Subject: Automatic pattern sewing machine with laser cutting for welt pockets

We supply machines to trouser and jacket factories. They sew welt pockets by hand and cut them open with a knife, so edges fray and corners wander. We need an automatic pattern sewing machine that sews both rows of a welt pocket and then cuts the opening between them with a laser, with sealed edges. We expect to sell 200 a year.

The main pocket is 125 mm long with rows 12 mm apart, on a garment panel of up to 1 kg. Travel between work and tools is to be 330 x 200 mm. Along the pocket we want 2,500 stitches a minute at a 1.5 mm stitch. Other pocket sizes will follow, and a mechanic should change over in half an hour with hand tools. The factories stock DPx17 needles with a 2.0 mm shank.

One operator loads from the front and needs 30 mm of clear height for laying in panel and welt. Nothing may close on her hands if power or air fails, and she should not need laser goggles. The worktop should be 700 to 900 mm above the floor.

The machine must stay within 1.05 m wide, 1.9 m deep and 1.4 m high, so that supervisors see over it, and within 400 kg. It gets moved when lines change. It runs two shifts in lint, and oil must not reach the cloth. Each place has single-phase 220 V, with 2.2 kW to spare, and air at 0.6 MPa.

The builder is a general machinery firm with machining, sheet-metal, welding and finishing shops. It has outside suppliers for castings, forgings, mouldings, extrusions, wood, springs, electronics and motion parts.

The designer's answer:

**What the pocket asks of the feed**

Sewing and cutting must share one clamping, or the slit will not lie true between the rows. I plan for a 140 x 14 mm seam, which leaves margin over 125 x 12. The operator loads with the pocket centre 142 mm right of the needle and 140 mm in front of it. The laser stands 92 mm left of the needle. The far end of the pocket therefore needs 142 + 92 + 70 = 304 mm in X, and the front row 140 + 7 = 147 mm in Y. The 330 x 200 travel covers both.

The feed may step only while the needle is out of the cloth, for about 200 degrees of each turn. At 2,500 stitches a minute that is 13.3 ms. A 1.5 mm step then needs 4 x 0.0015 / 0.0133² = 34 m/s².

**Where the parts of the machine go**

| Choice | Taken | Set aside, and why |
|---|---|---|
| What moves | Work, on an XY feed | Moving the head: two iron castings would have to follow every stitch |
| Laser tube, 1,250 long | Lengthwise above the arm, one mirror | Across the machine: longer than the 1,050 width limit. Under the table: more mirrors to bring the beam up and over |
| Feed drive | Toothed belts | Ballscrews: rotating screw inertia to start and stop at every stitch |
| Clamp lift | Two air cylinders through levers | Cylinders upright over the clamp: they would stand in the operator's view |

The lens tube, 25 across, clears the head's side by 21 mm at the 92 mm offset. The arm's column starts 618 mm behind the needle. With the feed fully back, the X belt guard reaches 603 mm, so 15 mm remains.

**Needle and hook at 2,800 a minute**

A 750 W servo, 2.4 N m rated and 7.2 N m peak, turns the main shaft directly. Needle bar and clamp weigh about 0.1 kg. At a 20.5 throw they ask for 0.1 x 0.0205² x 293² / 2 = 1.8 N m, alternating.

The 15 mm main shaft would whirl at about 3,400 rpm if held only at its ends. A carrier hung from the arm's top puts a needle bearing between them. The longest span drops to 492 mm and the whirling speed rises to about 7,500 rpm. The hook turns twice as fast, by a belt from 40 to 20 teeth. Its 10 mm shaft would whirl at 2,300 rpm without the steady in the middle, far below its 5,600. With the steady it is 9,300.

One crank pin with two journals drives the needle rod and the take-up lever. Needle bearings carry both big ends.

The foot lifts 20 mm by a 13 mm crank on a size 23 stepper. Its rated 0.6 N m gives 46 N against a spring of 20 to 30 N. The 2 mm step at each stitch adds inertia, still to be worked out for 2,500 a minute. Only the spring presses, so the foot rides over seams.

**Feed force**

Each axis has an 8.5 N m size 34 stepper and a 20-tooth pulley of 5 mm pitch: 8.5 / 0.0159 = 530 N peak, 280 N rated. I estimate the X load at 11 kg with garment and rotor. It needs 11 x 34 = 374 N, plus about 34 N of drag from the clamped work on its PTFE film. Y also carries the beam and the X motor, about 23 kg in all by estimate, so the controller must slow the needle across the pocket, to 1,400 a minute at a 2.5 mm stitch: 23 x 17.6 + 34 = 439 N.

**Clamp and blades**

A 25 bore at 0.6 MPa pushes with 295 N. Levers of 45 to 66 mm turn two of these into about 340 N on the work at the bottom of the stroke. That force acts 480 mm ahead of the Y carriages' centre. The carriages stand 70 mm apart on rails 220 mm apart. At the left end of X travel the pocket's centre is 78 mm outside the nearer rail, and one carriage there sees 340 x 298 / 220 x (480 / 70 + 0.5) = 3.4 kN, against a static rating of about 15 kN for a size 15 carriage.

Sprung strips hold the garment. Four spring-steel blades smooth the welt outward and hold it round the seam. The two end blades follow the long ones by cam slots, which saves two cylinders. A 0.3 mm shim carries the work 0.55 mm above the needle plate.

The lift valve is bistable and the cylinders have pilot check valves, so the clamp stays where it is when air fails. If power fails on its way down, the valve keeps feeding air and the clamp closes. A 5/3 valve that springs to a vented centre must replace it, so that the check valves shut. The foot's motor needs a brake, or its spring drops the foot. Neither is in the model yet.

**Materials and processes at 200 a year**

This volume pays for casting patterns and drilling jigs, but not for press tools or moulds.

| Pieces | Material | Process and what it asks |
|---|---|---|
| Bed, arm | Cast iron | Sand-cast with 1.5 degrees of draft, then milled |
| Stand, mast, spine | Mild steel S235 tube | Sawn; stand and mast welded |
| Laser housing, belt guards, control box | Steel DC01 | Laser-cut, folded |
| X beam, carriage, clamp arm, slide block | Aluminium 6061-T6 | Milled or sawn, anodised |
| Shafts, needle and foot bars | Hardened shaft steel | Ground stock, cut to length |
| Crank pin, needle rod, bar clamp | 16MnCr5 | Hardened, ground on the running faces |
| Take-up and lift levers, slider | C45 | Milled or laser-cut, reamed, nickel-plated |
| Feed plate, clamp frame, table top | Stainless 304 | Laser-cut; plate and top folded |
| Strips, blades, shim | Spring stainless 301 | Laser-cut; strips and blades formed |
| Knives | Tool steel O1 | Laser-cut, the moving one bent, hardened, ground |
| Lens tube, nozzle | Aluminium 6061-T6 | Turned |
| Upper bush | Phosphor bronze | Turned |
| Saddles, tension knob | Acetal | Milled; turned |
| Table boards | Plywood | Routed |
| Template, rear table skin | Phenolic laminate | Laser-cut |

Bought: motors and drives, rails, belts, cylinders, valves, rotary hook, thread tension, 80 W tube and optics, touch panel, cooler, fume filter and levelling castors.

**Leads, hoses and smoke**

High voltage, water, assist air and panel leads rise inside the rear mast. Clamp air runs in one 14 mm bundle, which loops over the beam on a radius of 50 or more. Smoke leaves through a duct under the table and a pipe beside the nozzle. The key switch, three cover switches and the cooler's flow switch stand in series with the laser enable.

**Building and servicing it**

Weld the stand. Build arm and bed on the bench, and lower the head onto the deck on its four jacks. Fit cabinet equipment, laser, table, beam and carriage, then the clamp. The jacks bring the needle plate flush with the table. A 25 ml tank feeds the oil wicks, and the bed's sumps drain through four plugs. For another pocket size, the clamp frame comes off with three screws, its hoses, switch leads and two ties, and the feed plate with four screws.

**Check against the brief**

| Target | Verdict |
|---|---|
| Travel 330 x 200 | Met; X runs only with the clamp down and in its lane under the head |
| Pocket 125 x 12, panel 1 kg | Seam met: 140 x 14 inside a 143 x 17 slot; the 1 kg is in the feed load, to be tested |
| 2,500 a minute at 1.5 mm | To be tested; about 410 N needed, 530 N peak |
| Sealed edges | To be tested on the factories' cloths |
| Change in half an hour | To be tested |
| DPx17 needle | Met: 2.05 socket |
| 30 mm loading height | Met, with little to spare: 32.4 from the level of the template to the lowest blade lip |
| Safe on loss of air or power | Air: held by check valves, to be tested. Power: **missed** until lift valve and foot motor are changed |
| No goggles | **Missed**: the shield ends 37 above the table, the nozzle 20 |
| Worktop 700 to 900 | Met: 800 |
| 1.05 x 1.9 x 1.4 m | 0.915 x 1.70 x 1.265 without the enclosure, which must be drawn to fit these limits |
| 400 kg | 350 by estimate, enclosure not included; to be weighed with it |
| Movable | Met: four castors rated 250 kg each |
| Oil off the cloth | Wicks and sumps; to be tested |
| Two shifts in lint | To be tested |
| 220 V, 2.2 kW | About 1.84 kW of loads while cutting, before supply losses; to be measured |
| Air 0.6 MPa | Forces reckoned at the full 0.6; to be measured behind filter and valves |

Weak spots I accept: the blades do not tuck the cut edges under, so the welt is turned through by hand. Each pocket size needs its own shim, bonded to its feed plate.

I do not accept the open beam under the nozzle, which can burn eyes and hands. The machine must not go to your factories until an enclosure round the clamp's travel, interlocked with the laser, is fitted and tested for work without goggles. Still to be worked out are a loading door that cannot close on the operator's hands, room inside for the whole garment panel, and walls that let the arm, X beam and hoses through but no laser light. The model still lacks this enclosure.

design.py (build123d, millimetres) builds the pieces and their assembly, and ends with product, the parts list, where each made piece names the folder of its shop programs. Its other words: bodies: what moves as one, the first standing still; joins: how the copies of a body hold; joints: a tree, each at 0 in the pose drawn; loops: pins that close a linkage; couples: gears, screws, belts and cables; followers: pushed along until they touch; springs: their two ends; cables: drawn only; order: each copy with the way it comes from, and how far; show: about six seconds of the product at work; bends: pressed aside as the other moves; yearly: how many are made in a year; spec: the ratings, loads, sizes and flows of such a product; drives: what moves each axis; tools: tool points with their payload. Part 1 of 6:

FILE: design.py
"""Laser pocket-welting pattern sewer. Its feed travels 330 x 200, and carries a pocket clamp from the loading corner under needle and laser; it sews and cuts inside that clamp."""

import functools
import math
import re
from typing import NamedTuple

from build123d import *


RIGHT, LEFT, BACK, FRONT, UP, DOWN = (1, 0, 0), (-1, 0, 0), (0, 1, 0), (0, -1, 0), (0, 0, 1), (0, 0, -1)
CUT, KEEP = Mode.SUBTRACT, Mode.INTERSECT
SIDES = (-1, 1)
DRAFT = 1.5

# Stand: from the middle of the frame's front, on the floor
TABLE_H, CENTRE_X, FRAME_Y = 800, 16, 89
FRAME_W = 886
FRAME_D = 996
TUBE, TUBE_WALL, SILL_H = 50, 3, 30
CASTOR_H, CASTOR_D, CASTOR_W, CASTOR_TRAIL = 100, 75, 25, 30
CASTOR_X, CASTOR_INSET, CASTOR_HOLES = 385, 29, (61.5, 51.5)
CASTOR_PLATE, CASTOR_BODY, CASTOR_FORK = (110, 80, 8), 68, 48
SILL_Z = CASTOR_H + CASTOR_PLATE[2]
FLOOR_Z, FLOOR_T = SILL_Z + SILL_H, 3
DECK_TOP, DECK_T = 610, 3
RAIL_Z = DECK_TOP - DECK_T - TUBE
POST_X = (FRAME_W - TUBE) / 2
PANEL_T, ACRYLIC_T, ACRYLIC_Z, PANEL_SCREW_Z = 1.5, 5, 132, (202, 520)
MOUNT_X, MOUNT_Y, MOUNT_H = 138, (240, 760), 30  # the jacks under the bed
JACK_D, JACK_H, JACK_THREAD, JACK_PITCH, JACK_STUD, JACK_NUT_H = 40, 18, 12, 1.75, 18, 6
JACK_PIN, DISC_SPRING = 10, (20, 10.2, 0.8, 1.1)  # across, bore, thick, high as fitted
ARM_TUBE, TABLE_ARM_X, TABLE_ARM_Y, TABLE_POST_Y = 40, (-320, 328), (-235, 480), (130, 440)

# Tables: from the needle hole
TOP_X, TOP_Y, TOP_T, TOP_EDGE = (-429, 461), (-262, 170), 2, 38
BOARD_T = 20  # with its skin of steel or laminate
REAR_X, REAR_Y = (-385, 484), 490
TOP_SCREWS = [(-286, -240), (-286, -115), (-286, 16), (-354, 155), (305, -240), (365, 155)]
PATCH_PITCH, PATCH_HOLE = 7, 4
BEAM_STOP_T, SPOUT_ANGLES = 2, (65, 180, 295)
DECK_WAYS, DECK_WAY_D = [(-215, 900), (-140, 850), (215, 665), (100, 960)], 60  # for the fume hose and the cables
DUCT_D, DUCT_BEND, DUCT_DROP, DUCT_LOW = 75, 70, (-240, 330), 546
PEDAL_AT = (300, 330)  # the pedal is stowed under the cabinet
PEDAL_NOTCH_X, PEDAL_NOTCH = 353, (30, 20)

# Sewing head: from the needle hole
FACE_Y, FACE_COVER_T, HEAD_HALF, HEAD_TOP, NOSE_Z, NOSE_HALF = -26, 10, 57, 262, 80, 28
FACE_OUTLINE = [(-57, 263, 8), (-57, 144, 4), (-35, 127, 6), (-35, 106, 3), (38, 106, 3), (57, 164, 20), (57, 263, 8)]
FACE_SCREWS, FACE_PLUG = [(-18, 254), (31, 254), (23, 117)], (0, 134)
NECK = [  # lofts, each by y, half width and underside
    [(8, 55, 112), (62, 55, 112)],
    [(62, 55, 112), (90, 54, 140), (120, 53, 157), (150, 52, 163)],
    [(150, 52, 163), (280, 54, 165), (410, 58, 165), (540, 65, 162), (670, 75, 148)],
]
NECK_ROOM = [[(76, 45, 150), (113, 45, 165), (150, 44, 172)], [(150, 44, 172), (280, 46, 173), (410, 50, 173), (540, 57, 171), (670, 65, 165)]]
NECK_TOP, ARM_WALL = 260, 9
COLUMN_Y, COLUMN_HALF, COLUMN_TOP, REAR_FACE = 618, 85, 266, 800
WINDOW_Y, WINDOW_HALF, TOP_PAD_END = (150, 250), 22, 335
REAR_PADS, REAR_PAD_HALF = [(-50, 50), (154, 252)], 66
LEFT_PAD, BRACKET_Y = -58, 120
MOTOR_PAD, BRACKET_PAD, TENSION_PAD = (12, 78, 107, 176), (BRACKET_Y - 18, BRACKET_Y + 18, 172, 248), (12, 74, 128, 246)
TAKE_UP_WINDOW = (27, 49, 171, 252)
BED_TOP, BED_BOTTOM, BED_PARTING, BED_HALF, BED_Y, BED_SLAB = -62, DECK_TOP + MOUNT_H - TABLE_H, -72, 170, 200, 18
SUMP_Y, SUMP_HALF, SUMP_DEPTH, DRAIN_D = [(228, 390), (480, 592)], 72, 6, 9
DRAINS = [(side * 50, y) for y in (250, 570) for side in SIDES]
NEEDLE_PLATE, NEEDLE_PLATE_T = (-40, 40, -30, 46), 3
HOOK_POCKET, NOTCH_HALF, NOTCH_Z = (27, 36), 17, -16
COLUMN_DOWELS, LEDGE_X = [(side * 96, 715) for side in SIDES], 82
COLUMN_DOWEL, DIAMOND_COLLAR, DIAMOND_SEAT = (8, 24), (12, 2), (13, 2.2)
DIAMOND_SHANK, DIAMOND_D, DIAMOND_LAND, DIAMOND_WAIST = 8.02, 7.97, 1.5, 6  # the diamond goes in 0.07 off its hole

# Needle, take-up and hook drive
SHAFT_Z, SHAFT_D, SHAFT_Y = 191.5, 15, (37, 855)
HOOK_Z, HOOK_SHAFT_D, HOOK_SHAFT_Y, STEADY_Y = -33, 10, (18, 828), 440
THROW, ROD_L, PIN_D, STUD_D, BAR_D, BUSH_D = 20.5, 50, 8, 6, 8, 12
TAKE_UP_THROW, TAKE_UP_PHASE, TAKE_UP_LINK, TAKE_UP_ARM, TAKE_UP_BEND = 14, 119, 29, 69, 86  # gives 143 of thread; the loop round the hook takes 132
ROCKER_PIVOT, ROCKER_L, ROCKER_BUSH, ROCKER_BOSS_Y = (-30, 28), 35, 10, 30
PIN_FLAT, PIN_END = 39, 49.5
CUP_SEAT, WRIST_SEAT, MAIN_SEAT, HOOK_SEAT = 11.97, 9.97, 20.98, 13.98  # the seats press the cups of needle bearings HK0808, HK0608, HK1516 and HK1012
CARRIER_Y, CARRIER_D, CARRIER_L, CARRIER_FLANGE, CARRIER_SCREW_X = 300, 32, 86, (54, 6), 21
HOOK_BUSH_Y, HOOK_BUSH_L, END_PLAY, THRUST_T = (HOOK_POCKET[1] - 0.5, 65, STEADY_Y - 15), 16, 0.03, 1
STEADY_DOWELS = [(side * 18, STEADY_Y + side * 10) for side in SIDES]
ROLLER_AT, ROLLER_D, ROLLER_THROW, ROLLER_H = (8, 30), 32, 3, 30
UPPER_BUSH_L, UPPER_BUSH_RELIEF = 64, (8.4, 16)
OIL_TANK, MAIN_OIL_Y, HOOK_OIL, OIL_WAY_D = (-14, 36, 80, 120), 68, (42.5, 58), 5
ROD_Y, WEB_Y, LEVER_Y, CRANK_Y = (14, 22), (22.5, 27.5), (28, 36), (36.5, 53)
NEEDLE_TIP, NEEDLE_L, NEEDLE_SOCKET, NEEDLE_BAR_L = 23, 43.5, 10, 200  # needle system DPx17
HOOK_TIMING, CLAMP_SCREW_ANGLE = -99, -45  # the point meets the needle 22.5 degrees after its lowest place, 2.2 higher
BAR_Z = NEEDLE_TIP + NEEDLE_L - NEEDLE_SOCKET
WRIST_Z = SHAFT_Z + THROW - ROD_L
MOTOR_PLATE_Y, MOTOR_PLATE_T, MOTOR_PLATE_HALF, MOTOR_PLATE_Z = 886, 10, 68, (-56, 256)
PILLAR_D, PILLAR_BORE, PILLAR_SPIGOT, SERVO_PILOT = 14, 7, (10, 5), 70
SERVO_Y, SERVO_L = MOTOR_PLATE_Y + MOTOR_PLATE_T, 130
PILLARS = [(side * 55, z) for side in SIDES for z in (SHAFT_Z + 50, SHAFT_Z - 28, -38)]
PULLEY_Y = REAR_FACE + THRUST_T + 0.1

# Stepping foot and thread tension
FOOT_Y, FOOT_SOLE, FOOT_LIFT, FOOT_STEP, FOOT_BAR_Z = -15, 21, 20, 2, (50, 248)
FOOT_MOTOR, FOOT_THROW, FORK_X, FORK_H = (45, 142), 13, (-22, -16), 14
FOOT_ANGLE = math.degrees(math.asin(FOOT_LIFT / 2 / FOOT_THROW))
FORK_Z = FOOT_MOTOR[1] + FOOT_LIFT / 2
ADJUSTER_Z = (220, 291)
TENSION, EYELET = (30, 146), (63, -32)
TENSION_STEM, DISC_Z, SPRING_Z, KNOB_Z, RELEASE_LIFT = (16, 20), 11, 14.5, 25, 1
FOOT_SPRING, TENSION_SPRING = (11, 1.1, ADJUSTER_Z[0] - FORK_Z - FORK_H / 2), (10, 0.8, KNOB_Z - SPRING_Z)  # across, wire, fitted length

# Thread trimmer
TRIMMER_X, TRIMMER_STROKE, TWIN_BODY, TWIN_PLATE_T, TWIN_ROD_Y = 53.5, 20, (62, 32, 13.4), 5.5, 8
KNIFE_X, KNIFE_HALF, KNIFE_BEVEL, KNIFE_T = (12.5, 25), 13.5, 20, 1.2
CATCHER_T, CATCHER_HALF, CATCHER_BEVEL, CATCHER_SCREWS = 0.8, 7, 40, [(side * 3.5, 5.5) for side in SIDES]
CATCHER_NOSE, CATCHER_BARB, CATCHER_GULLET, CATCHER_LAND = (4, 1.5), (18, -5), (15, 0.5), 0.7

# XY feed: from the needle hole, with the feed in its front right corner
X_TRAVEL, Y_TRAVEL = 330, 200
BEAM_HALF, BEAM_Y, BEAM_Z = 285, (294, 344), (13, 48)
FRONT_RAIL_Z, TOP_RAIL_Y, CARRIAGE_X, CARRIAGE_SPAN = 33, 328, 191, 76
BEAM_LIP, TENON_HALF, TENON_H, TENON_PLAY = 2, 8, 2, 0.1
Y_RAIL_X, Y_RAIL_Y, SHOE_Y, SHOE_SPAN, SHOE_T = 110, 440, 340, 70, 12
BELT_SPAN, BELT_W, BELT_T, BELT_UP, FEED_TEETH, TOOTH_PITCH = 450, 15, 1.65, 26.5, 20, 5  # HTD 5M
X_MOTOR, Y_MOTOR, DRIVE_PLATE_T, DRIVE_REACH, DRIVE_SCREW_X = (250, 378), (-215, 700), 8, 65, 26
FEED_MOTOR_L, KEY, KEY_Z, IDLER_SCREW, BELT_TAKE_UP = 118, (5, 20), 13, (34, -76), 8
SLOT_COVER_Z, SLOT_COVER_T, SLOT_COVER_L, SHOE_COVER_HALF, MOTOR_COVER_HALF, COVER_STANDOFF = -4, 1, 215, 17, 54, (20, -49)
GUARD_END, GUARD_Y, GUARD_TOP, GUARD_SCREW_Y = 27, (-30, 25), 45.5, 44
CARRIAGE_HALF, CARRIAGE_Y, CARRIAGE_Z, CARRIAGE_TOP_T = 60, (268, 280), (8, 62), 10
FEED_PLATE, FEED_PLATE_Z, FEED_PLATE_T = (-56, 356, -238, 50), 0.55, 1.5
SHIM_T, FILM_T, POCKET_WINDOW, SEAM_SLOT = 0.3, 0.2, (95, 47), (71.5, 8.5)  # half sizes of window and slot
TEMPLATE, TEMPLATE_T = (-36, 332, -212, 26), 1

# Clamp lift: x from the carriage's middle
CLAMP_LIFT, ARM_HALF = 36, 14
BLOCK_HALF, BLOCK_Y, BLOCK_Z = 57, (-20, 7.5), (45, 135)
LIFT_RAIL_Z, LIFT_CARRIAGE_Z, GIB_PLAY = 65, (63.5, 101.5), 0.5
WEAR_PAD = (-13.5, 13.5, 80, 114)
SLIDER_HALF, SLIDER_T, SLIDER_TOP, GIB_T, GIB_Z = 38, 14, 121, 6, 71
LEVER_PIVOT, LEVER_REACH, LEVER_RISE, LEVER_T = (55, 66), 66, 45, 8
LEVER_TILT = math.degrees(math.atan(CLAMP_LIFT / 2 / LEVER_REACH))
RAM_L, RAM_SLOPE, RAM_X = 165, 10, 29.2
LEVER_PIN_HALF, TRUNNION_HALF = 22.6, 40.1

# Pocket clamp: from the middle of the pocket, under the frame
POCKET_AT, SEAM, NOTCH = (142, -140), (70, 7), 6
FRAME_HALF, FRAME_T, FRAME_WINDOW, FRAME_GAP = 118, 4, (92, -68, 53), 1
FINGER_X, FINGER_W, STRIP_T, STRIP_SCREW_Y, STRIP_HALF, STRIP_Y, FACING_T = 62, 14, 2, 76, 90, (24, 36), 1
GRIP_Z = -FRAME_GAP - TEMPLATE_T - FEED_PLATE_T
SIDE_RAIL_X, SIDE_RAIL_Y, EAR_Y, BLADE_STROKE = 105, 49, 58, 5
LONG_BLADE_T, LONG_BLADE_HALF, LONG_LIP, LONG_HEEL, LONG_SCREW_PITCH = 0.3, 74, 16.5, 40, 33
END_BLADE_T, END_BLADE_HALF, END_LIP, END_HEEL = 0.5, 7.5, 79, 96
LONG_DROP, END_DROP, LIP_TOE = 0.7, 1.1, (3.3, 2.8)  # the lips are sprung onto the work, and turned up to ride over it
CAM_PIN, CAM_PIN_D, CAM_T = (87, 35), 4, 1.5
BLADE_BAR_Z, BLADE_BAR_T, BLADE_BAR_Y, LUG_H, BLADE_RAM_Z = 14, 3, (25, 37), 12, 23
BLADE_CYLINDER_Y = (-100, 78)
BUNDLE_D, HOSE_D, HOSE_LANE, TIE_X, TIE_Y = 14, 12, 139, 129, 30
LOOP_RUNS = (50, 110)  # the bundle runs straight so far from the clips on guard and carriage; its loop then rolls on R50 or more
SCALE_TICKS, SCALE_PITCH, SCALE_Y, SCALE_L = 21, 5, -75, 8

# Laser: from the middle of the mirror
LASER_X, BEAM_HEIGHT = -92, 375
HOUSING_Y, SEAMS, TROUGH_JOINT = (-96, 1420), (76, 981), 900
TROUGH_HALF, TROUGH_Z, TROUGH_T, COVER_T = 76, (-77, 8), 2, 1.5
COVER_EDGE, SHOULDER_Z, ROOF_Z, ROOF_HALF = -11, 16, 84.5, 39
END_PLATE_T, END_PLATE_BOTTOM, BULKHEAD_T = 2, -114, 5
END_SCREWS = [(side * x, z) for side in SIDES for x, z in ((31, 77), (69, 9), (62, -68))]
COVER_SCREW_Y = (24, 336, 653, 996, 1380)
METER_Z, METER, BUTTON_X, BUTTON_Z, BUTTON_HOLE = 38, (72, 44), 43, -34, 22.3
PANEL_LEAD, AIR_LEAD, LEAD_HOLE = (100, -50), (-42, -40), 16
SPINE, SPINE_Y, MAST_Y, WAY_D = (60, 30), (-85, 1380), 985, 40
SPINE_Z = TROUGH_Z[0] - SPINE[1]
TUBE_D, TUBE_Y, SADDLE_Y, SADDLE_T, LINER_T = 80, (110, 1360), (380, 1100), 25, 2
LENS_TUBE_D, LENS_TUBE_Z, LENS_Z, HOLDER_Z, NOZZLE_TIP = 25, (67, 335), 79, 40, 20  # heights above the table
SPIGOT_D, SPIGOT_L, HOSE_X = 24.9, 50, -28
PIPE_X, PIPE_D, PIPE_WALL, PIPE_Z, PIPE_BEND, PIPE_END = -59, 38, 2, (45, 277), 76, 700
PIPE_CLAMP_Z, PIPE_CLAMP_T, PIPE_CLAMP, SHIELD_H = 85, 12, (-84, 18, 24), 60
MIRROR_BLOCK = 50
COVER_SWITCH_Y, COVER_SWITCH_Z, ANODE_Y, BRACKET_PLAY = (-60, 520, 1160), -20, 1318, 1.5
WORK_LAMP = (10, -44)

# Marker bar and touch panel
PROFILE, MARKER_X, MARKER_Y, MARKER_Z = 30, (-11, 313), 45, 283
MARKERS = [(106, 0), (200, 14)]  # place along the bar, tilt
PANEL_CENTRE, PANEL_TILT, PANEL_W, PANEL_H, PANEL_D = (162, 35, 395.5), 27, 200, 156, 32

# Cabinet equipment
BOX_W, BOX_H, BOX_D, BOX_T, BOX_PAD = 490, 400, 200, 2, 6
BOX_CENTRE = (157, 398)
IO_BOARD, IO_HOLES, STANDOFF_H = (120, 80, 1.6), (110, 70), 8
ENTRY_Y, ENTRY_L = BOX_H / 2 - 26, 400


def at(origin, way=UP, x=None):
    """A place whose z axis points the given way."""
    return Location(Plane(origin, x_dir=x or (BACK if abs(way[0]) > 0.9 else RIGHT), z_dir=way))


def polar(length, degrees, start=(0, 0)):
    return start[0] + length * math.cos(math.radians(degrees)), start[1] + length * math.sin(math.radians(degrees))


def grid(dx, dy, z=0):
    return list(dict.fromkeys((i * dx / 2, j * dy / 2, z) for i in SIDES for j in SIDES))


class Guide(NamedTuple):
    """A profile rail and its carriage."""

    width: float
    height: float
    pitch: float
    holes: int
    length: float
    screw: float
    sink: float
    top: float
    gap: float
    body: tuple
    pattern: tuple
    deep: float

    def screw_points(self):
        return [((k - (self.holes - 1) / 2) * self.pitch, 0, self.height - self.sink) for k in range(self.holes)]


Y_GUIDE = Guide(15, 15, 60, 7, 380, 4, 5.3, 28, 4.3, (61, 34), (26, 26), 5.5)
X_GUIDE = Guide(24, 8.5, 40, 14, 2 * BEAM_HALF, 4, 4.5, 14, 3.4, (60.4, 40), (28, 28), 3.6)
LIFT_GUIDE = Guide(12, 8, 25, 5, 110, 3, 4.5, 13, 3, (35, 27), (15, 20), 3.6)
BLADE_GUIDE = Guide(9, 6.5, 20, 3, 54, 3, 3.5, 10, 2, (29, 20), (10, 15), 3.5)
END_GUIDE = Guide(5, 3.6, 15, 2, 24, 2, 0.8, 6, 1.5, (16, 12), (0, 8), 2.5)

# The take-up four-bar, from the main shaft, with the needle up
PIN_B = polar(TAKE_UP_THROW, TAKE_UP_PHASE)
SPAN_BD = math.dist(PIN_B, ROCKER_PIVOT)
LINK_ANGLE = math.degrees(math.atan2(ROCKER_PIVOT[1] - PIN_B[1], ROCKER_PIVOT[0] - PIN_B[0]) - math.acos((TAKE_UP_LINK**2 + SPAN_BD**2 - ROCKER_L**2) / (2 * TAKE_UP_LINK * SPAN_BD)))
PIN_C = polar(TAKE_UP_LINK, LINK_ANGLE, PIN_B)
ROCKER_ANGLE = math.degrees(math.atan2(PIN_C[1] - ROCKER_PIVOT[1], PIN_C[0] - ROCKER_PIVOT[0]))
FOOT_PIN = polar(FOOT_THROW, 180 - FOOT_ANGLE, FOOT_MOTOR)
RAM_PIN = polar(LEVER_RISE, 90 - LEVER_TILT, LEVER_PIVOT)
RAM_PIVOT = polar(RAM_L, -RAM_SLOPE, RAM_PIN)
RAM_WAY = (0, *polar(1, 180 - RAM_SLOPE))
SLIDER_PIN = (LEVER_PIVOT[0] - LEVER_REACH, LEVER_PIVOT[1] + CLAMP_LIFT / 2)
CLAMP_Z = FEED_PLATE_Z - GRIP_Z + CLAMP_LIFT
CAM_Z = FRAME_T + END_GUIDE.top
SHOE_Z = BED_TOP + Y_GUIDE.top
PULLEY_R = FEED_TEETH * TOOTH_PITCH / (2 * math.pi)
TIP_R = PULLEY_R - 0.57

# Where the units and their pieces stand
STAND = Pos(CENTRE_X, FRAME_Y, 0)
HEAD = Pos(0, 0, TABLE_H)
SHAFT = HEAD * Pos(0, 0, SHAFT_Z)
HOOK = HEAD * Pos(0, 0, HOOK_Z)
CARRIAGE = HEAD * Pos(CARRIAGE_X, 0, 0)
CLAMP = HEAD * Pos(*POCKET_AT, CLAMP_Z)
LASER = HEAD * Pos(LASER_X, 0, BEAM_HEIGHT)
OPTICS = HEAD * Pos(LASER_X, 0, 0)
TURNED = Rot(0, 0, 180)

ENDS = [STAND * Pos(0, TUBE / 2), STAND * Pos(0, FRAME_D - TUBE / 2)]
FLANKS = [STAND * Pos(side * POST_X, FRAME_D / 2) for side in SIDES]
POSTS = [STAND * Pos(i * POST_X, (FRAME_D + j * (FRAME_D - TUBE)) / 2, FLOOR_Z) * Rot(0, 0, 90 * k) for k, (i, j) in enumerate([(-1, -1), (1, -1), (1, 1), (-1, 1)])]
BEARERS = [Pos(CENTRE_X, y, RAIL_Z) for y in (*MOUNT_Y, TABLE_POST_Y[1])]
CASTORS = [STAND * Pos(side * CASTOR_X, y, CASTOR_H) for y in (CASTOR_INSET, FRAME_D - CASTOR_INSET) for side in SIDES]
FLOOR, DECK = STAND * Pos(0, 0, FLOOR_Z), STAND * Pos(0, 0, DECK_TOP - DECK_T)
TABLE_ARMS = [HEAD * Pos(x, 0, -BOARD_T) for x in TABLE_ARM_X]
TABLE_POSTS = [Pos(x, y, DECK_TOP) for x in TABLE_ARM_X for y in TABLE_POST_Y]
SIDE_PANELS = [STAND * Pos(side * (FRAME_W + PANEL_T) / 2, FRAME_D / 2) for side in SIDES]
REAR_PANEL = STAND * Pos(0, FRAME_D)
MOUNTS = [Pos(side * MOUNT_X, y, DECK_TOP) for y in MOUNT_Y for side in SIDES]
DISC_SPRINGS = [mount * at((0, 0, -DECK_T - TUBE_WALL - DISC_SPRING[3]), way) for mount in MOUNTS for way in (DOWN, UP)]
SPOUT = OPTICS * Pos(0, 0, -BOARD_T - BEAM_STOP_T)
DUCT_CLIPS = [OPTICS * Pos(0, 0, -BOARD_T - 32), Pos(*DUCT_DROP, FLOOR_Z + FLOOR_T + 374)]

COLUMN_PINS = [HEAD * Pos(x, y, BED_TOP - COLUMN_DOWEL[1] / 2) for x, y in COLUMN_DOWELS]
LOWER_BUSHES = [HEAD * Pos(0, y, NOSE_Z) for y in (0, FOOT_Y)]
HOOK_BUSHES = [HOOK * at((0, y, 0), BACK) for y in HOOK_BUSH_Y]
HOOK_COLLAR = HOOK_BUSHES[1] * Pos(0, 0, HOOK_BUSH_L + END_PLAY)
CARRIER = HEAD * Pos(0, CARRIER_Y, HEAD_TOP)
MAIN_BEARINGS = [SHAFT * at((0, y, 0), FRONT) for y in (CARRIER_Y + 8, REAR_FACE - 0.5)]
ROLLER = HEAD * at((ROLLER_AT[0], REAR_FACE, ROLLER_AT[1]), BACK)
TANK = HEAD * Pos(sum(OIL_TANK[:2]) / 2, sum(OIL_TANK[2:]) / 2, HEAD_TOP)
OIL_NIPPLES = [HEAD * Pos(0, MAIN_OIL_Y, HEAD_TOP), HOOK * at((*HOOK_OIL, 0), RIGHT)]
STEADY = HOOK * Pos(0, STEADY_Y, 0)
TAKE_UP = SHAFT * Pos(PIN_B[0], LEVER_Y[0], PIN_B[1]) * Rot(0, 90 - LINK_ANGLE, 0)
ROCKER = SHAFT * Pos(ROCKER_PIVOT[0], LEVER_Y[0] - 6.1, ROCKER_PIVOT[1]) * Rot(0, -ROCKER_ANGLE, 0)
NEEDLE_ROD = SHAFT * Pos(0, ROD_Y[0], THROW)
BAR_CLAMP = HEAD * at((0, 0, WRIST_Z), BACK)
FOOT_BAR = HEAD * Pos(0, FOOT_Y, 0)
FORK = FOOT_BAR * Pos(0, 0, FORK_Z)
FOOT_STEPPER = HEAD * at((LEFT_PAD, *FOOT_MOTOR), RIGHT)
FOOT_CRANK = FOOT_STEPPER * Rot(0, 0, -FOOT_ANGLE)
TENSIONER = HEAD * at((HEAD_HALF, *TENSION), RIGHT)
THREAD_POSTS = [HEAD * Pos(20, 645, COLUMN_TOP - 2), HEAD * Pos(28, 275, HEAD_TOP)]
SPOOL_PIN = HEAD * Pos(58, 740, COLUMN_TOP - 2)
TOP_COVER = HEAD * Pos(0, sum(WINDOW_Y) / 2, HEAD_TOP)
WINDER = TOP_COVER * Pos(0, 0, 3)
SERVO = SHAFT * at((0, SERVO_Y, 0), FRONT)
COUPLING = SHAFT * at((0, SHAFT_Y[1] - 23, 0), BACK)
HANDWHEEL = SHAFT * at((0, SERVO_Y + SERVO_L + 3, 0), BACK)
MAIN_PULLEY, HOOK_PULLEY = (place * at((0, PULLEY_Y, 0), BACK) for place in (SHAFT, HOOK))
TRIMMER = HEAD * Pos(TRIMMER_X, 0, NOTCH_Z)

Y_RAILS = [HEAD * Pos(side * Y_RAIL_X, Y_RAIL_Y, BED_TOP) * Rot(0, 0, 90) for side in SIDES]
Y_DOWELS = [(Y_RAIL_X - Y_GUIDE.width / 2 - 2, Y_RAIL_Y + side * 150) for side in SIDES]  # the right rail lies against them
Y_CARRIAGES = [rail * Pos(SHOE_Y - Y_RAIL_Y + side * SHOE_SPAN / 2, 0, 0) for rail in Y_RAILS for side in SIDES]
SHOES = [HEAD * Pos(side * Y_RAIL_X, SHOE_Y, SHOE_Z) for side in SIDES]
BEAM = HEAD * Pos(0, BEAM_Y[0], BEAM_Z[0])
X_RAILS = [HEAD * at((0, BEAM_Y[0], FRONT_RAIL_Z), FRONT), HEAD * Pos(0, TOP_RAIL_Y, BEAM_Z[1])]
X_CARRIAGES = [rail * Pos(CARRIAGE_X + side * CARRIAGE_SPAN / 2, 0, 0) for rail in X_RAILS for side in SIDES]
FEED_MOTORS = [HEAD * Pos(*X_MOTOR, BEAM_Z[0] - DRIVE_PLATE_T), HEAD * Pos(*Y_MOTOR, BED_TOP) * Rot(0, 0, 90)]
IDLERS = [motor * Pos(-BELT_SPAN, 0, 0) for motor in FEED_MOTORS]
IDLER_WASHERS = [HEAD * Pos(X_MOTOR[0] - BELT_SPAN + side * IDLER_SCREW[0], X_MOTOR[1] + IDLER_SCREW[1], BEAM_Z[1]) for side in SIDES]
SHOE_COVERS = [HEAD * Pos(side * Y_RAIL_X, BEAM_Y[0] - 5, SLOT_COVER_Z) for side in SIDES]
MOTOR_COVER = HEAD * Pos(X_MOTOR[0], X_MOTOR[1] + COVER_STANDOFF[1], SLOT_COVER_Z)
COVER_STANDOFFS = [FEED_MOTORS[0] * at((side * COVER_STANDOFF[0], COVER_STANDOFF[1], 0), DOWN) for side in SIDES]
BUNDLE_CLIPS = [*[FEED_MOTORS[0] * Pos(x, 0, GUARD_TOP) for x in (-60, -275)], CARRIAGE * Pos(-45, 303, CARRIAGE_Z[1] + CARRIAGE_TOP_T) * TURNED]
HOSE_CLIP = CARRIAGE * at((BLOCK_HALF, sum(BLOCK_Y) / 2, 104), RIGHT)
PULLEY_SEAT = Pos(0, 0, DRIVE_PLATE_T + 0.5)
GRIPS = [motor * at((along, -TIP_R - BELT_T, BELT_UP), BACK) for motor, along in zip(FEED_MOTORS, (CARRIAGE_X - X_MOTOR[0], SHOE_Y - Y_MOTOR[1]))]
BUFFER_D, OVERRUN = 15, 3
X_REACH, Y_REACH = (CARRIAGE_SPAN + X_GUIDE.body[0] + BUFFER_D) / 2 + OVERRUN, (SHOE_SPAN + Y_GUIDE.body[0] + BUFFER_D) / 2 + OVERRUN
X_BUFFERS = [HEAD * Pos(x, BEAM_Y[0] + 13, BEAM_Z[1]) for x in (CARRIAGE_X + X_REACH, CARRIAGE_X - X_TRAVEL - X_REACH)]
Y_BUFFERS = [HEAD * Pos(Y_RAIL_X + 16, y, BED_TOP) for y in (SHOE_Y - Y_REACH, SHOE_Y + Y_TRAVEL + Y_REACH)]
HOME_SWITCHES = [HEAD * Pos(CARRIAGE_X + 9, BEAM_Y[0] + 5, BEAM_Z[1]), HEAD * Pos(Y_RAIL_X + 24, SHOE_Y - SHOE_SPAN / 2, BED_TOP) * Rot(0, 0, 90)]

LEVERS = [CARRIAGE * Pos(side * (ARM_HALF + 0.1 + LEVER_T / 2), *LEVER_PIVOT) * Rot(-LEVER_TILT, 0, 0) for side in SIDES]
LIFT_CYLINDERS = [CARRIAGE * at((side * RAM_X, *RAM_PIVOT), RAM_WAY) for side in SIDES]
RAM_SPACERS = [CARRIAGE * at((side * ARM_HALF, *RAM_PIVOT), (side, 0, 0)) for side in SIDES]
TRUNNION_WASHERS = [CARRIAGE * at((side * (RAM_X + 9.1), *RAM_PIVOT), (side, 0, 0)) for side in SIDES]
PIVOT_NUTS = [CARRIAGE * at((-half, *pivot), LEFT) for half, pivot in ((LEVER_PIN_HALF, LEVER_PIVOT), (TRUNNION_HALF, RAM_PIVOT))]
SLIDER = CARRIAGE * Pos(0, BLOCK_Y[0], CLAMP_Z + FRAME_T)
LIFT_RAIL = CARRIAGE * at((0, BLOCK_Y[1], LIFT_RAIL_Z), FRONT, UP)
LIFT_CARRIAGES = [LIFT_RAIL * Pos(z - LIFT_RAIL_Z, 0, 0) for z in LIFT_CARRIAGE_Z]
BLADE_RAILS = [CLAMP * Pos(i * SIDE_RAIL_X, j * SIDE_RAIL_Y, FRAME_T) * Rot(0, 0, j * 90) for j in SIDES for i in SIDES]
BLADE_CARRIAGES = [rail * Pos(EAR_Y - SIDE_RAIL_Y, 0, 0) for rail in BLADE_RAILS]
BLADES = [CLAMP * TURNED, CLAMP]
END_RAILS = [place * Pos(SIDE_RAIL_X, 0, FRAME_T) for place in BLADES]
END_CARRIAGES = [rail * Pos(BLADE_STROKE / 2, 0, 0) for rail in END_RAILS]
LUGS = [CLAMP * Pos(SIDE_RAIL_X, side * EAR_Y, BLADE_BAR_Z + BLADE_BAR_T) for side in SIDES]
BLADE_CYLINDERS = [CLAMP * Pos(SIDE_RAIL_X, y, FRAME_T) * Rot(0, 0, turn) for y, turn in zip(BLADE_CYLINDER_Y, (180, 0))]

BULKHEADS = [LASER * Pos(0, y, 0) for y in (HOUSING_Y[0], HOUSING_Y[1] - BULKHEAD_T)]
SADDLES = [LASER * Pos(0, y, 0) for y in SADDLE_Y]
BUTTONS = [LASER * at((side * BUTTON_X, HOUSING_Y[0] - END_PLATE_T, BUTTON_Z), FRONT) for side in SIDES]
METER_AT = LASER * at((0, HOUSING_Y[0] - END_PLATE_T, METER_Z), FRONT)
MIRROR = LASER * Rot(45, 0, 0)
MAST_FOOT, MAST_CAP = Pos(LASER_X, MAST_Y, DECK_TOP), LASER * Pos(0, MAST_Y, SPINE_Z - 6)
MAST_SLEEVES = [MAST_FOOT * Pos(0, 0, -8), MAST_CAP * Pos(0, 0, -3)]
BRACKET = LASER * Pos(0, BRACKET_Y, SPINE_Z)
BRACKET_WASHERS = [BRACKET * at((0, 0, z), LEFT) for z in (-35, -80)]
COVER_SWITCHES = [LASER * Pos(TROUGH_T - TROUGH_HALF, y, COVER_SWITCH_Z) for y in COVER_SWITCH_Y]
PIPE_CLAMP_AT = OPTICS * Pos(0, 0, PIPE_CLAMP_Z)
PIPE_CLIP = OPTICS * Pos(PIPE_X, PIPE_END - 60, PIPE_Z[1])
TROUGH_GROMMETS = [LASER * at((TROUGH_HALF, *PANEL_LEAD), LEFT), LASER * Pos(*AIR_LEAD, TROUGH_Z[0])]
LAMP_BASE = LASER * Pos(TROUGH_HALF, *WORK_LAMP)

MARKER_BAR = HEAD * Pos(0, MARKER_Y, MARKER_Z)
MARKER_SEATS = [MARKER_BAR * at((x, -PROFILE / 2, 0), FRONT) for x, _ in MARKERS]
MARKER_LAMPS = [seat * Rot(0, 0, -tilt) for seat, (_, tilt) in zip(MARKER_SEATS, MARKERS)]
PANEL = HEAD * Pos(*PANEL_CENTRE) * Rot(90 - PANEL_TILT, 0, 0)
PANEL_BRACKET = MARKER_BAR * Pos(PANEL_CENTRE[0], 0, PROFILE / 2)
PANEL_FEET = [PANEL_BRACKET * Pos(side * 58, 0, 0) for side in SIDES]
KEYS = [PANEL * Pos(x, -55, 0) for x in (-50, 3, 27, 51)]
LAMP_HEAD = HEAD * Pos(122, -25, 339) * Rot(0, 32, 0)

PAN = Pos(0, 0, FLOOR_Z + FLOOR_T)
BOX = PAN * at((*BOX_CENTRE, BOX_PAD + BOX_H / 2), FRONT)
BOX_PADS = [PAN * Pos(BOX_CENTRE[0] + x, BOX_CENTRE[1] - 125 + y, 0) for x, y, _ in grid(420, 100)]
IO_AT, CPU_AT = BOX * Pos(140, 15, 0), BOX * Pos(130, 115, 0)
STANDOFFS = [place * Pos(point) for place, holes in ((IO_AT, IO_HOLES), (CPU_AT, (170, 80))) for point in grid(*holes)]


class Unit(NamedTuple):
    """Bought equipment that is screwed down by two ears."""

    size: tuple
    places: list

    def ears(self, z=2):
        return [(0, side * (self.size[1] / 2 + 6), z) for side in SIDES]


SERVO_DRIVE = Unit((60, 140, 130), [BOX * Pos(-188, 65, 0)])
FEED_DRIVE = Unit((53, 140, 97), [BOX * Pos(x, 65, 0) for x in (-122, -62)])
FOOT_DRIVE = Unit((34, 110, 75), [BOX * Pos(-10, 65, 0)])
MOTOR_SUPPLY = Unit((124, 225, 41), [BOX * Pos(-94, -115, 0) * Rot(0, 0, 90)])
LOGIC_SUPPLY = Unit((97, 129, 30), [BOX * Pos(80, -115, 0)])
SWITCHGEAR = Unit((80, 110, 75), [BOX * Pos(178, -115, 0)])
LASER_SUPPLY = Unit((160, 240, 90), [PAN * Pos(30, 830, 0)])
VALVE_BANK = Unit((90, 130, 60), [PAN * Pos(230, 640, 0)])
REGULATOR = Unit((55, 100, 170), [PAN * Pos(300, 920, 0)])
COOLER = Unit((250, 340, 270), [PAN * Pos(-240, 820, 0)])
FILTER = Unit((250, 340, 360), [PAN * Pos(*DUCT_DROP, 0)])
GLANDS = [REAR_PANEL * at((x, PANEL_T, 250), BACK) for x in (180, 284)]
MAIN_SWITCH = REAR_PANEL * at((180, PANEL_T, 470), BACK)
KEY_SWITCH = REAR_PANEL * at((60, PANEL_T, 470), BACK)
CABLE_ENTRY = BOX * at((0, ENTRY_Y, -BOX_T), DOWN)
PANEL_LUG = REAR_PANEL * at((110, 0, 400), FRONT, DOWN)  # the earth of the panel that carries the switch
EARTH_LUGS = [PAN * Pos(130, 470, 0), BOX * Pos(40, -10, 0), *[LASER * Pos(45, y, TROUGH_Z[0] + TROUGH_T) * Rot(0, 0, turn) for y, turn in ((840, 90), (1070, -90))], HEAD * Pos(145, 785, BED_TOP) * Rot(0, 0, 90)]


class Screws(NamedTuple):
    """A set of like screws: what they clamp, where their heads bear, and how deep the heads are sunk."""

    size: str
    grip: float
    seats: list
    sunk: float = 0


def seats(places, way, points):
    return [place * at(point, way) for place in (places if isinstance(places, list) else [places]) for point in points]


def both_flanks(place, x, points):
    return [seat for side in SIDES for seat in seats(place, (side, 0, 0), [(side * x, *point) for point in points])]


ORIGIN = Pos(0, 0, 0)
# Screws on what moves, and all set screws, go in with medium threadlocker. Shoulder screws are ordered with shoulder and thread to length.
SCREWS = {
    # stand and tables
    "Castor screw": Screws("ISO7380 M6x10", 2.5, seats(CASTORS, DOWN, grid(*CASTOR_HOLES, -2.5))),
    "Front panel screw": Screws("ISO7380 M5x16", ACRYLIC_T, seats(STAND, FRONT, [(side * POST_X, -ACRYLIC_T, z) for side in SIDES for z in PANEL_SCREW_Z])),
    "Side panel screw": Screws("ISO7380 M5x12", PANEL_T, both_flanks(STAND, FRAME_W / 2 + PANEL_T, [(y, z) for y in (TUBE / 2, FRAME_D - TUBE / 2) for z in PANEL_SCREW_Z])),
    "Rear panel screw": Screws("ISO7380 M5x12", PANEL_T, seats(REAR_PANEL, BACK, [(side * POST_X, PANEL_T, z) for side in SIDES for z in PANEL_SCREW_Z])),
    "Mount screw": Screws("SHOULDER 10x8 M8x10", 8.2, seats(MOUNTS, DOWN, [(0, 0, -DECK_T - TUBE_WALL - 2 * DISC_SPRING[3])])),
    "Board screw": Screws("TAPPING 4.2x16", TUBE_WALL, seats(TABLE_ARMS, DOWN, [(0, y, -TUBE_WALL) for y in (-190, 40, 230, 380)]), ARM_TUBE),
    "Table top screw": Screws("WOOD 3x16", TOP_T, seats(HEAD, UP, [(x, y, 0) for x, y in TOP_SCREWS])),
    "Spout screw": Screws("TAPPING 4.2x16", 2 + BEAM_STOP_T, seats(SPOUT, DOWN, [(*polar(50, angle), -2) for angle in SPOUT_ANGLES])),
    # head
    "Column bolt": Screws("ISO4762 M10x30", BED_SLAB - 2, seats(HEAD, DOWN, [(x, y + dy, BED_TOP - BED_SLAB + 2) for x, y in COLUMN_DOWELS for dy in (-55, 55)]), 6),
    "Face cover screw": Screws("ISO4762 M5x12", 4.5, seats(HEAD, FRONT, [(x, FACE_Y - 4.5, z) for x, z in FACE_SCREWS]), 6),
    "Thread guide screw": Screws("ISO7045 M4x8", 2, seats(HEAD, FRONT, [(x, FACE_Y - 2, 90) for x in (-12, 18)])),
    "Top cover screw": Screws("ISO7380 M4x10", 3, seats(TOP_COVER, UP, grid(62, 100, 3))),
    "Winder screw": Screws("ISO7380 M3x6", 2, seats(WINDER, UP, [(0, side * 40, 2) for side in SIDES])),
    "Carrier screw": Screws("ISO4762 M5x14", CARRIER_FLANGE[1], seats(CARRIER, UP, [(side * CARRIER_SCREW_X, 0, CARRIER_FLANGE[1]) for side in SIDES])),
    "Oil tank screw": Screws("ISO7380 M4x8", 2, seats(TANK, UP, [(side * 20.5, 0, 2) for side in SIDES])),
    "Guard screw": Screws("ISO7380 M4x8", 1, seats(HEAD, RIGHT, [(HEAD_HALF + 1, 63, z) for z in (192, 232)])),
    "Crank screw": Screws("ISO4026 M6x8", 0, seats(SHAFT, RIGHT, [(SHAFT_D / 2 + 7, 45, 0)])),
    "Crank pin screw": Screws("ISO4026 M5x10", 0, seats(SHAFT, RIGHT, [(PIN_B[0] + PIN_D / 2 + 9.5, 43, PIN_B[1])])),
    "Rod screw": Screws("ISO7380 M5x6", 0, seats(SHAFT, FRONT, [(0, ROD_Y[0] - 0.2, THROW)])),
    "Rocker screw": Screws("SHOULDER 6x6 M5x7", 6.2, seats(SHAFT, FRONT, [(PIN_C[0], LEVER_Y[0] - 6.2, PIN_C[1])])),
    "Bar clamp screw": Screws("ISO4026 M4x4", 0, seats(HEAD * Rot(0, 0, CLAMP_SCREW_ANGLE), RIGHT, [(BAR_D / 2 + 4, 0, WRIST_Z)])),
    "Rocker pin screw": Screws("ISO4026 M5x20", 0, seats(HEAD, LEFT, [(ROCKER_PIVOT[0] - STUD_D / 2 - 20, ROCKER_BOSS_Y + 8, SHAFT_Z + ROCKER_PIVOT[1])])),
    "Needle screw": Screws("ISO4026 M2.5x3", 0, seats(HEAD, RIGHT, [(BAR_D / 2, 0, BAR_Z + 4.5)])),
    "Fork screw": Screws("ISO4026 M4x5", 0, seats(FORK, FRONT, [(0, -BAR_D / 2 - 5, 0)])),
    "Fork pin": Screws("SHOULDER 5x6 M4x7", 6.2, seats(HEAD, RIGHT, [(FORK_X[1] + 0.1, *FOOT_PIN)])),
    "Foot crank screw": Screws("ISO4026 M4x4", 0, seats(FOOT_CRANK, RIGHT, [(7.5, 0, 14)])),
    "Foot motor screw": Screws("ISO4762 M4x12", 5, seats(FOOT_STEPPER, DOWN, grid(47.14, 47.14, -5))),  # NEMA 23
    "Foot screw": Screws("ISO7045 M3x8", 3, seats(FOOT_BAR, FRONT, [(0, -6, FOOT_BAR_Z[0] + 8)])),
    "Steady screw": Screws("ISO4762 M5x45", 34, seats(HEAD, UP, [(side * 18, STEADY_Y, BED_TOP + 34) for side in SIDES]), 7),
    "Hook screw": Screws("ISO4026 M4x4", 0, seats(HOOK, UP, [(0, 27, HOOK_SHAFT_D / 2 + 4)])),
    "Collar screw": Screws("ISO4026 M5x6", 0, seats(HOOK_COLLAR, RIGHT, [(HOOK_SHAFT_D / 2 + 6, 0, 5)])),
    "Roller bolt": Screws("ISO4762 M8x40", ROLLER_H, seats(ROLLER, UP, [(0, ROLLER_THROW, ROLLER_H)])),
    "Finger screw": Screws("ISO7380 M3x8", 2, seats(HEAD, UP, [(-34, y, NOTCH_Z + 2) for y in (-8, 8)])),
    "Needle plate screw": Screws("ISO10642 M3x10", NEEDLE_PLATE_T, seats(HEAD, UP, [(side * 33.5, y, 0) for side in SIDES for y in (-23.5, 30)])),
    "Fixed knife screw": Screws("ISO7045 M2.5x4", KNIFE_T, seats(HEAD, DOWN, [(20.5, side * 10, -NEEDLE_PLATE_T - KNIFE_T) for side in SIDES])),
    "Moving knife screw": Screws("ISO7380 M3x5", CATCHER_T, seats(TRIMMER, LEFT, [(-TWIN_PLATE_T - CATCHER_T, y, z) for y, z in CATCHER_SCREWS])),
    "Twin cylinder screw": Screws("ISO4762 M3x16", 10, seats(TRIMMER, UP, [(x, 0, 10) for x in (7, 19)]), 4),
    "Main pulley screw": Screws("ISO4026 M5x10", 0, seats(MAIN_PULLEY, RIGHT, [(SHAFT_D / 2 + 9, 0, 4.5)])),
    "Hook pulley screw": Screws("ISO4026 M4x6", 0, seats(HOOK_PULLEY, RIGHT, [(HOOK_SHAFT_D / 2 + 5.5, 0, 4.5)])),
    "Coupling screw": Screws("ISO4026 M5x10", 0, seats(COUPLING, RIGHT, [(SHAFT_D / 2 + 9, 0, 10), (18.5, 0, 40)])),
    "Handwheel screw": Screws("ISO4026 M5x8", 0, seats(HANDWHEEL, RIGHT, [(12.5, 0, 6)])),
    "Pillar bolt": Screws("ISO4762 M6x110", SERVO_Y - REAR_FACE, seats(HEAD, BACK, [(x, SERVO_Y, z) for x, z in PILLARS])),
    "Servo screw": Screws("ISO4762 M5x16", 8, seats(SERVO, DOWN, grid(63.6, 63.6, -8))),  # 80 flange, bolt circle 90
    "Hood screw": Screws("ISO7380 M4x10", COVER_T, both_flanks(HEAD, MOTOR_PLATE_HALF + COVER_T, [(SERVO_Y - MOTOR_PLATE_T / 2, z) for z in (10, 200)])),
    # feed
    "Y rail screw": Screws("ISO4762 M4x20", Y_GUIDE.height - Y_GUIDE.sink, seats(Y_RAILS, UP, Y_GUIDE.screw_points())),
    "Shoe screw": Screws("ISO4762 M4x12", 7.5, seats(Y_CARRIAGES, UP, grid(*Y_GUIDE.pattern, Y_GUIDE.top + 7.5)), 5),
    "Beam screw": Screws("ISO4762 M8x40", 24.5, seats(HEAD, UP, [(side * Y_RAIL_X, BEAM_Y[0] + 11, BEAM_Z[0] + TENON_H + 24.5) for side in SIDES]), 9),
    "X rail screw": Screws("ISO4762 M4x12", X_GUIDE.height - X_GUIDE.sink, seats(X_RAILS, UP, X_GUIDE.screw_points())),
    "Front plate screw": Screws("ISO4762 M3x12", 9, seats(X_CARRIAGES[:2], UP, grid(*X_GUIDE.pattern, X_GUIDE.top + 9)), 4),
    "Top plate screw": Screws("ISO4762 M3x10", 7, seats(X_CARRIAGES[2:], UP, grid(*X_GUIDE.pattern, X_GUIDE.top + 7)), 4),
    "Corner screw": Screws("ISO4762 M5x14", 4.5, seats(CARRIAGE, UP, [(x, sum(CARRIAGE_Y) / 2, CARRIAGE_Z[1] + 4.5) for x in (-44, -32, 32, 44)]), 6),
    "Feed motor screw": Screws("ISO4762 M6x16", 9, seats(FEED_MOTORS, DOWN, grid(69.6, 69.6, -9))),  # NEMA 34
    "Feed pulley screw": Screws("ISO4026 M4x5", 0, seats([motor * PULLEY_SEAT for motor in FEED_MOTORS], RIGHT, [(11.5, 0, 4.5)])),
    "Idler screw": Screws("SHOULDER 10x28 M8x8", 28.7, seats(IDLERS, UP, [(0, 0, DRIVE_PLATE_T + 28.7)])),
    "X drive screw": Screws("ISO7380 M6x18", DRIVE_PLATE_T, seats(FEED_MOTORS[0], DOWN, [(side * DRIVE_SCREW_X, -DRIVE_REACH, 0) for side in SIDES])),
    "X idler screw": Screws("ISO4762 M6x45", BEAM_Z[1] - BEAM_Z[0] + 1.6, seats(IDLER_WASHERS, UP, [(0, 0, 1.6)])),
    "Y drive screw": Screws("ISO7380 M6x18", DRIVE_PLATE_T, seats([FEED_MOTORS[1], IDLERS[1]], UP, [(side * DRIVE_SCREW_X, -DRIVE_REACH, DRIVE_PLATE_T) for side in SIDES])),
    "Belt guard screw": Screws("ISO7380 M4x8", COVER_T, seats(FEED_MOTORS, UP, [(x, GUARD_SCREW_Y, DRIVE_PLATE_T + COVER_T) for x in (0, -BELT_SPAN)])),
    "Shoe cover screw": Screws("ISO7380 M3x8", SLOT_COVER_T, seats(SHOE_COVERS, UP, [(side * 4, 0, SLOT_COVER_T) for side in SIDES])),
    "Motor cover screw": Screws("ISO7380 M3x6", SLOT_COVER_T, seats(COVER_STANDOFFS, UP, [(0, 0, STANDOFF_H + SLOT_COVER_T)])),
    "Guard clip screw": Screws("ISO7380 M4x12", 2, seats(BUNDLE_CLIPS[:2], UP, [(0, 0, 2)])),
    "Carriage clip screw": Screws("ISO7380 M4x8", 2, seats([BUNDLE_CLIPS[2], HOSE_CLIP], UP, [(0, 0, 2)])),
    "Jaw screw": Screws("ISO4762 M3x12", 4 + BELT_T, seats(GRIPS, UP, grid(50, 21, 4 + BELT_T))),
    "X grip screw": Screws("ISO4762 M4x14", 5.5, seats(CARRIAGE, UP, [(side * 12, X_MOTOR[1] - 23, CARRIAGE_Z[1] + 5.5) for side in SIDES]), 5),
    "Y grip screw": Screws("ISO4762 M4x45", 38, seats(SHOES[0], LEFT, [(-58, side * 12, SHOE_T / 2) for side in SIDES]), 32),
    "Home switch screw": Screws("ISO4762 M3x14", 7, seats(HOME_SWITCHES, UP, [(side * 8, 0, 7) for side in SIDES]), 4),
    "Clamp arm screw": Screws("ISO4762 M6x18", 5.5, seats(CARRIAGE, BACK, [(side * 7, CARRIAGE_Y[0] + 5.5, z) for side in SIDES for z in (18, 50)]), 7),
    "Feed plate screw": Screws("ISO7380 M4x10", FEED_PLATE_T, seats(CARRIAGE, FRONT, [(side * x, CARRIAGE_Y[0] - FEED_PLATE_T, FRONT_RAIL_Z) for side in SIDES for x in (27, 52)])),
    # clamp
    "Block screw": Screws("ISO4762 M4x30", 22, seats(CARRIAGE, FRONT, [(side * 7, BLOCK_Y[1] - 22, 128.5) for side in SIDES]), 6),
    "Lift rail screw": Screws("ISO4762 M3x12", LIFT_GUIDE.height - LIFT_GUIDE.sink, seats(LIFT_RAIL, UP, LIFT_GUIDE.screw_points())),
    "Slider screw": Screws("ISO4762 M3x10", 7, seats(LIFT_CARRIAGES, UP, grid(*LIFT_GUIDE.pattern, LIFT_GUIDE.top + 7)), 7),
    "Gib screw": Screws("ISO7380 M4x14", GIB_T, seats(CARRIAGE, FRONT, [(side * x, BLOCK_Y[0] - GIB_T, z) for side in SIDES for x, z in ((44, 118), (44, 88), (24, 128.5))])),
    "Lower gib screw": Screws("ISO7380 M5x16", GIB_T, seats(CARRIAGE, FRONT, [(side * 47, BLOCK_Y[0] - GIB_T, GIB_Z - 8) for side in SIDES])),
    "Wear pad screw": Screws("ISO10642 M4x8", 3, seats(CARRIAGE, FRONT, [(0, BLOCK_Y[0] + GIB_PLAY, 92)])),
    "Lever screw": Screws("SHOULDER 8x45 M6x9", 2 * LEVER_PIN_HALF, seats(CARRIAGE, RIGHT, [(LEVER_PIN_HALF, *LEVER_PIVOT)])),
    "Rod eye screw": Screws("SHOULDER 8x14 M6x7", 14.2, both_flanks(CARRIAGE, ARM_HALF + LEVER_T + 14.3, [RAM_PIN])),
    "Trunnion screw": Screws("SHOULDER 8x80 M6x9", 2 * TRUNNION_HALF, seats(CARRIAGE, RIGHT, [(TRUNNION_HALF, *RAM_PIVOT)])),
    "Frame screw": Screws("ISO4762 M4x12", 8, seats(SLIDER, UP, [(x, -24, 8) for x in (-28, 0, 28)])),

    "Strip screw": Screws("ISO7045 M3x6", STRIP_T, seats(CLAMP, UP, grid(2 * FINGER_X, 2 * STRIP_SCREW_Y, FRAME_T + STRIP_T))),
    "Edge stop screw": Screws("ISO4762 M3x8", 4.5, seats(CLAMP, UP, [(x, 82, FRAME_T + 4.5) for x in (-2, 38)]), 6),
    "Side rail screw": Screws("ISO4762 M3x6", BLADE_GUIDE.height - BLADE_GUIDE.sink, seats(BLADE_RAILS, UP, BLADE_GUIDE.screw_points())),
    "Ear screw": Screws("ISO7380 M3x6", BLADE_BAR_T, seats(BLADE_CARRIAGES[::2], UP, grid(*BLADE_GUIDE.pattern, BLADE_GUIDE.top + BLADE_BAR_T))),
    "Lug screw": Screws("ISO4762 M3x18", BLADE_BAR_T + LUG_H, seats(BLADE_CARRIAGES[1::2], UP, grid(*BLADE_GUIDE.pattern, BLADE_GUIDE.top + BLADE_BAR_T + LUG_H))),
    "Front ram screw": Screws("ISO4762 M3x50", 42, seats(CLAMP, BACK, [(SIDE_RAIL_X, 10 - EAR_Y, BLADE_RAM_Z)])),
    "Rear ram screw": Screws("ISO4762 M3x25", 20, seats(CLAMP, FRONT, [(SIDE_RAIL_X, EAR_Y - 10, BLADE_RAM_Z)])),
    "Blade cylinder screw": Screws("ISO4762 M3x30", 26.5, seats(BLADE_CYLINDERS, UP, [(side * 8.5, 16 + side * 8, 26.5) for side in SIDES]), 4),
    "Long blade screw": Screws("MICRO M2x3", LONG_BLADE_T, seats(BLADES, DOWN, [(k * LONG_SCREW_PITCH, sum(BLADE_BAR_Y) / 2, BLADE_BAR_Z - LONG_BLADE_T) for k in range(-2, 3)])),
    "End rail screw": Screws("MICRO M2x6", END_GUIDE.height - END_GUIDE.sink, seats(END_RAILS, UP, END_GUIDE.screw_points())),
    "End blade screw": Screws("MICRO M2x4", CAM_T + END_BLADE_T, seats(END_CARRIAGES, UP, grid(*END_GUIDE.pattern, END_GUIDE.top + CAM_T + END_BLADE_T))),
    "Frame corner screw": Screws("ISO4762 M3x4", 0, seats(CLAMP, UP, [(5 - FRAME_HALF, -83, FRAME_T)])),
    # laser
    "Bracket bolt": Screws("ISO4762 M6x45", LEFT_PAD - LASER_X + 1.6, seats(BRACKET_WASHERS, UP, [(0, 0, 1.6)])),
    "Spine screw": Screws("ISO4762 M6x16", TUBE_WALL, seats(BRACKET, UP, [(side * 15, 0, TUBE_WALL) for side in SIDES]), 30),
    "Mast foot screw": Screws("ISO4762 M6x18", 6, seats(MAST_FOOT, UP, grid(90, 44, 6))),
    "Mast cap screw": Screws("ISO4762 M6x18", 6, seats(MAST_CAP, DOWN, [(0, side * 45, 0) for side in SIDES])),
    "Trough screw": Screws("ISO7380 M5x12", TROUGH_T, seats(LASER, UP, [(0, y, TROUGH_Z[0] + TROUGH_T) for y in (-65, 220, 600, 870, 925, 1340)])),
    "Saddle screw": Screws("ISO4762 M5x30", 20, seats(SADDLES, UP, [(side * 18, 0, TROUGH_Z[0] + 20) for side in SIDES]), 30),
    "Saddle cap screw": Screws("ISO4762 M5x25", 14, seats(SADDLES, UP, [(side * 55, 0, 13) for side in SIDES])),
    "Mirror block screw": Screws("ISO4762 M5x45", SPINE[1] + TROUGH_T, seats(LASER, DOWN, [(side * 18, side * 18, SPINE_Z) for side in SIDES])),
    "Mirror screw": Screws("THUMB M3x16", 7.7, seats(MIRROR, UP, [(*polar(20, angle), 7.7) for angle in (90, 210, 330)])),
    "Focus screw": Screws("ISO4026 M5x12", 0, seats(LASER, FRONT, [(0, -SPIGOT_D / 2 - 12, TROUGH_Z[0] + 22)])),
    "Pipe clamp screw": Screws("ISO4026 M4x5", 0, seats(PIPE_CLAMP_AT, BACK, [(x, d / 2 + 5, PIPE_CLAMP_T / 2) for x, d in ((0, LENS_TUBE_D), (PIPE_X, PIPE_D))])),
    "Shield screw": Screws("ISO7045 M3x6", 2, seats(PIPE_CLAMP_AT, FRONT, [(x, -PIPE_CLAMP[2] - 2, PIPE_CLAMP_T / 2) for x in (-73, 7)])),
    "Pipe clip screw": Screws("ISO4762 M4x12", 2, seats(PIPE_CLIP, DOWN, [(38, 0, BEAM_HEIGHT + SPINE_Z - PIPE_Z[1] - 2)])),
    "Cover screw": Screws("ISO7045 M4x10", COVER_T, both_flanks(LASER, TROUGH_HALF + COVER_T, [(y, COVER_EDGE + 7) for y in COVER_SCREW_Y])),
    "Cover switch screw": Screws("ISO7045 M4x8", TROUGH_T, seats(COVER_SWITCHES, LEFT, [(-TROUGH_T, side * 10, 0) for side in SIDES])),
    "End plate screw": Screws("ISO7045 M4x8", END_PLATE_T, [seat for y, side in zip(HOUSING_Y, SIDES) for seat in seats(LASER, (0, side, 0), [(x, y + side * END_PLATE_T, z) for x, z in END_SCREWS])]),
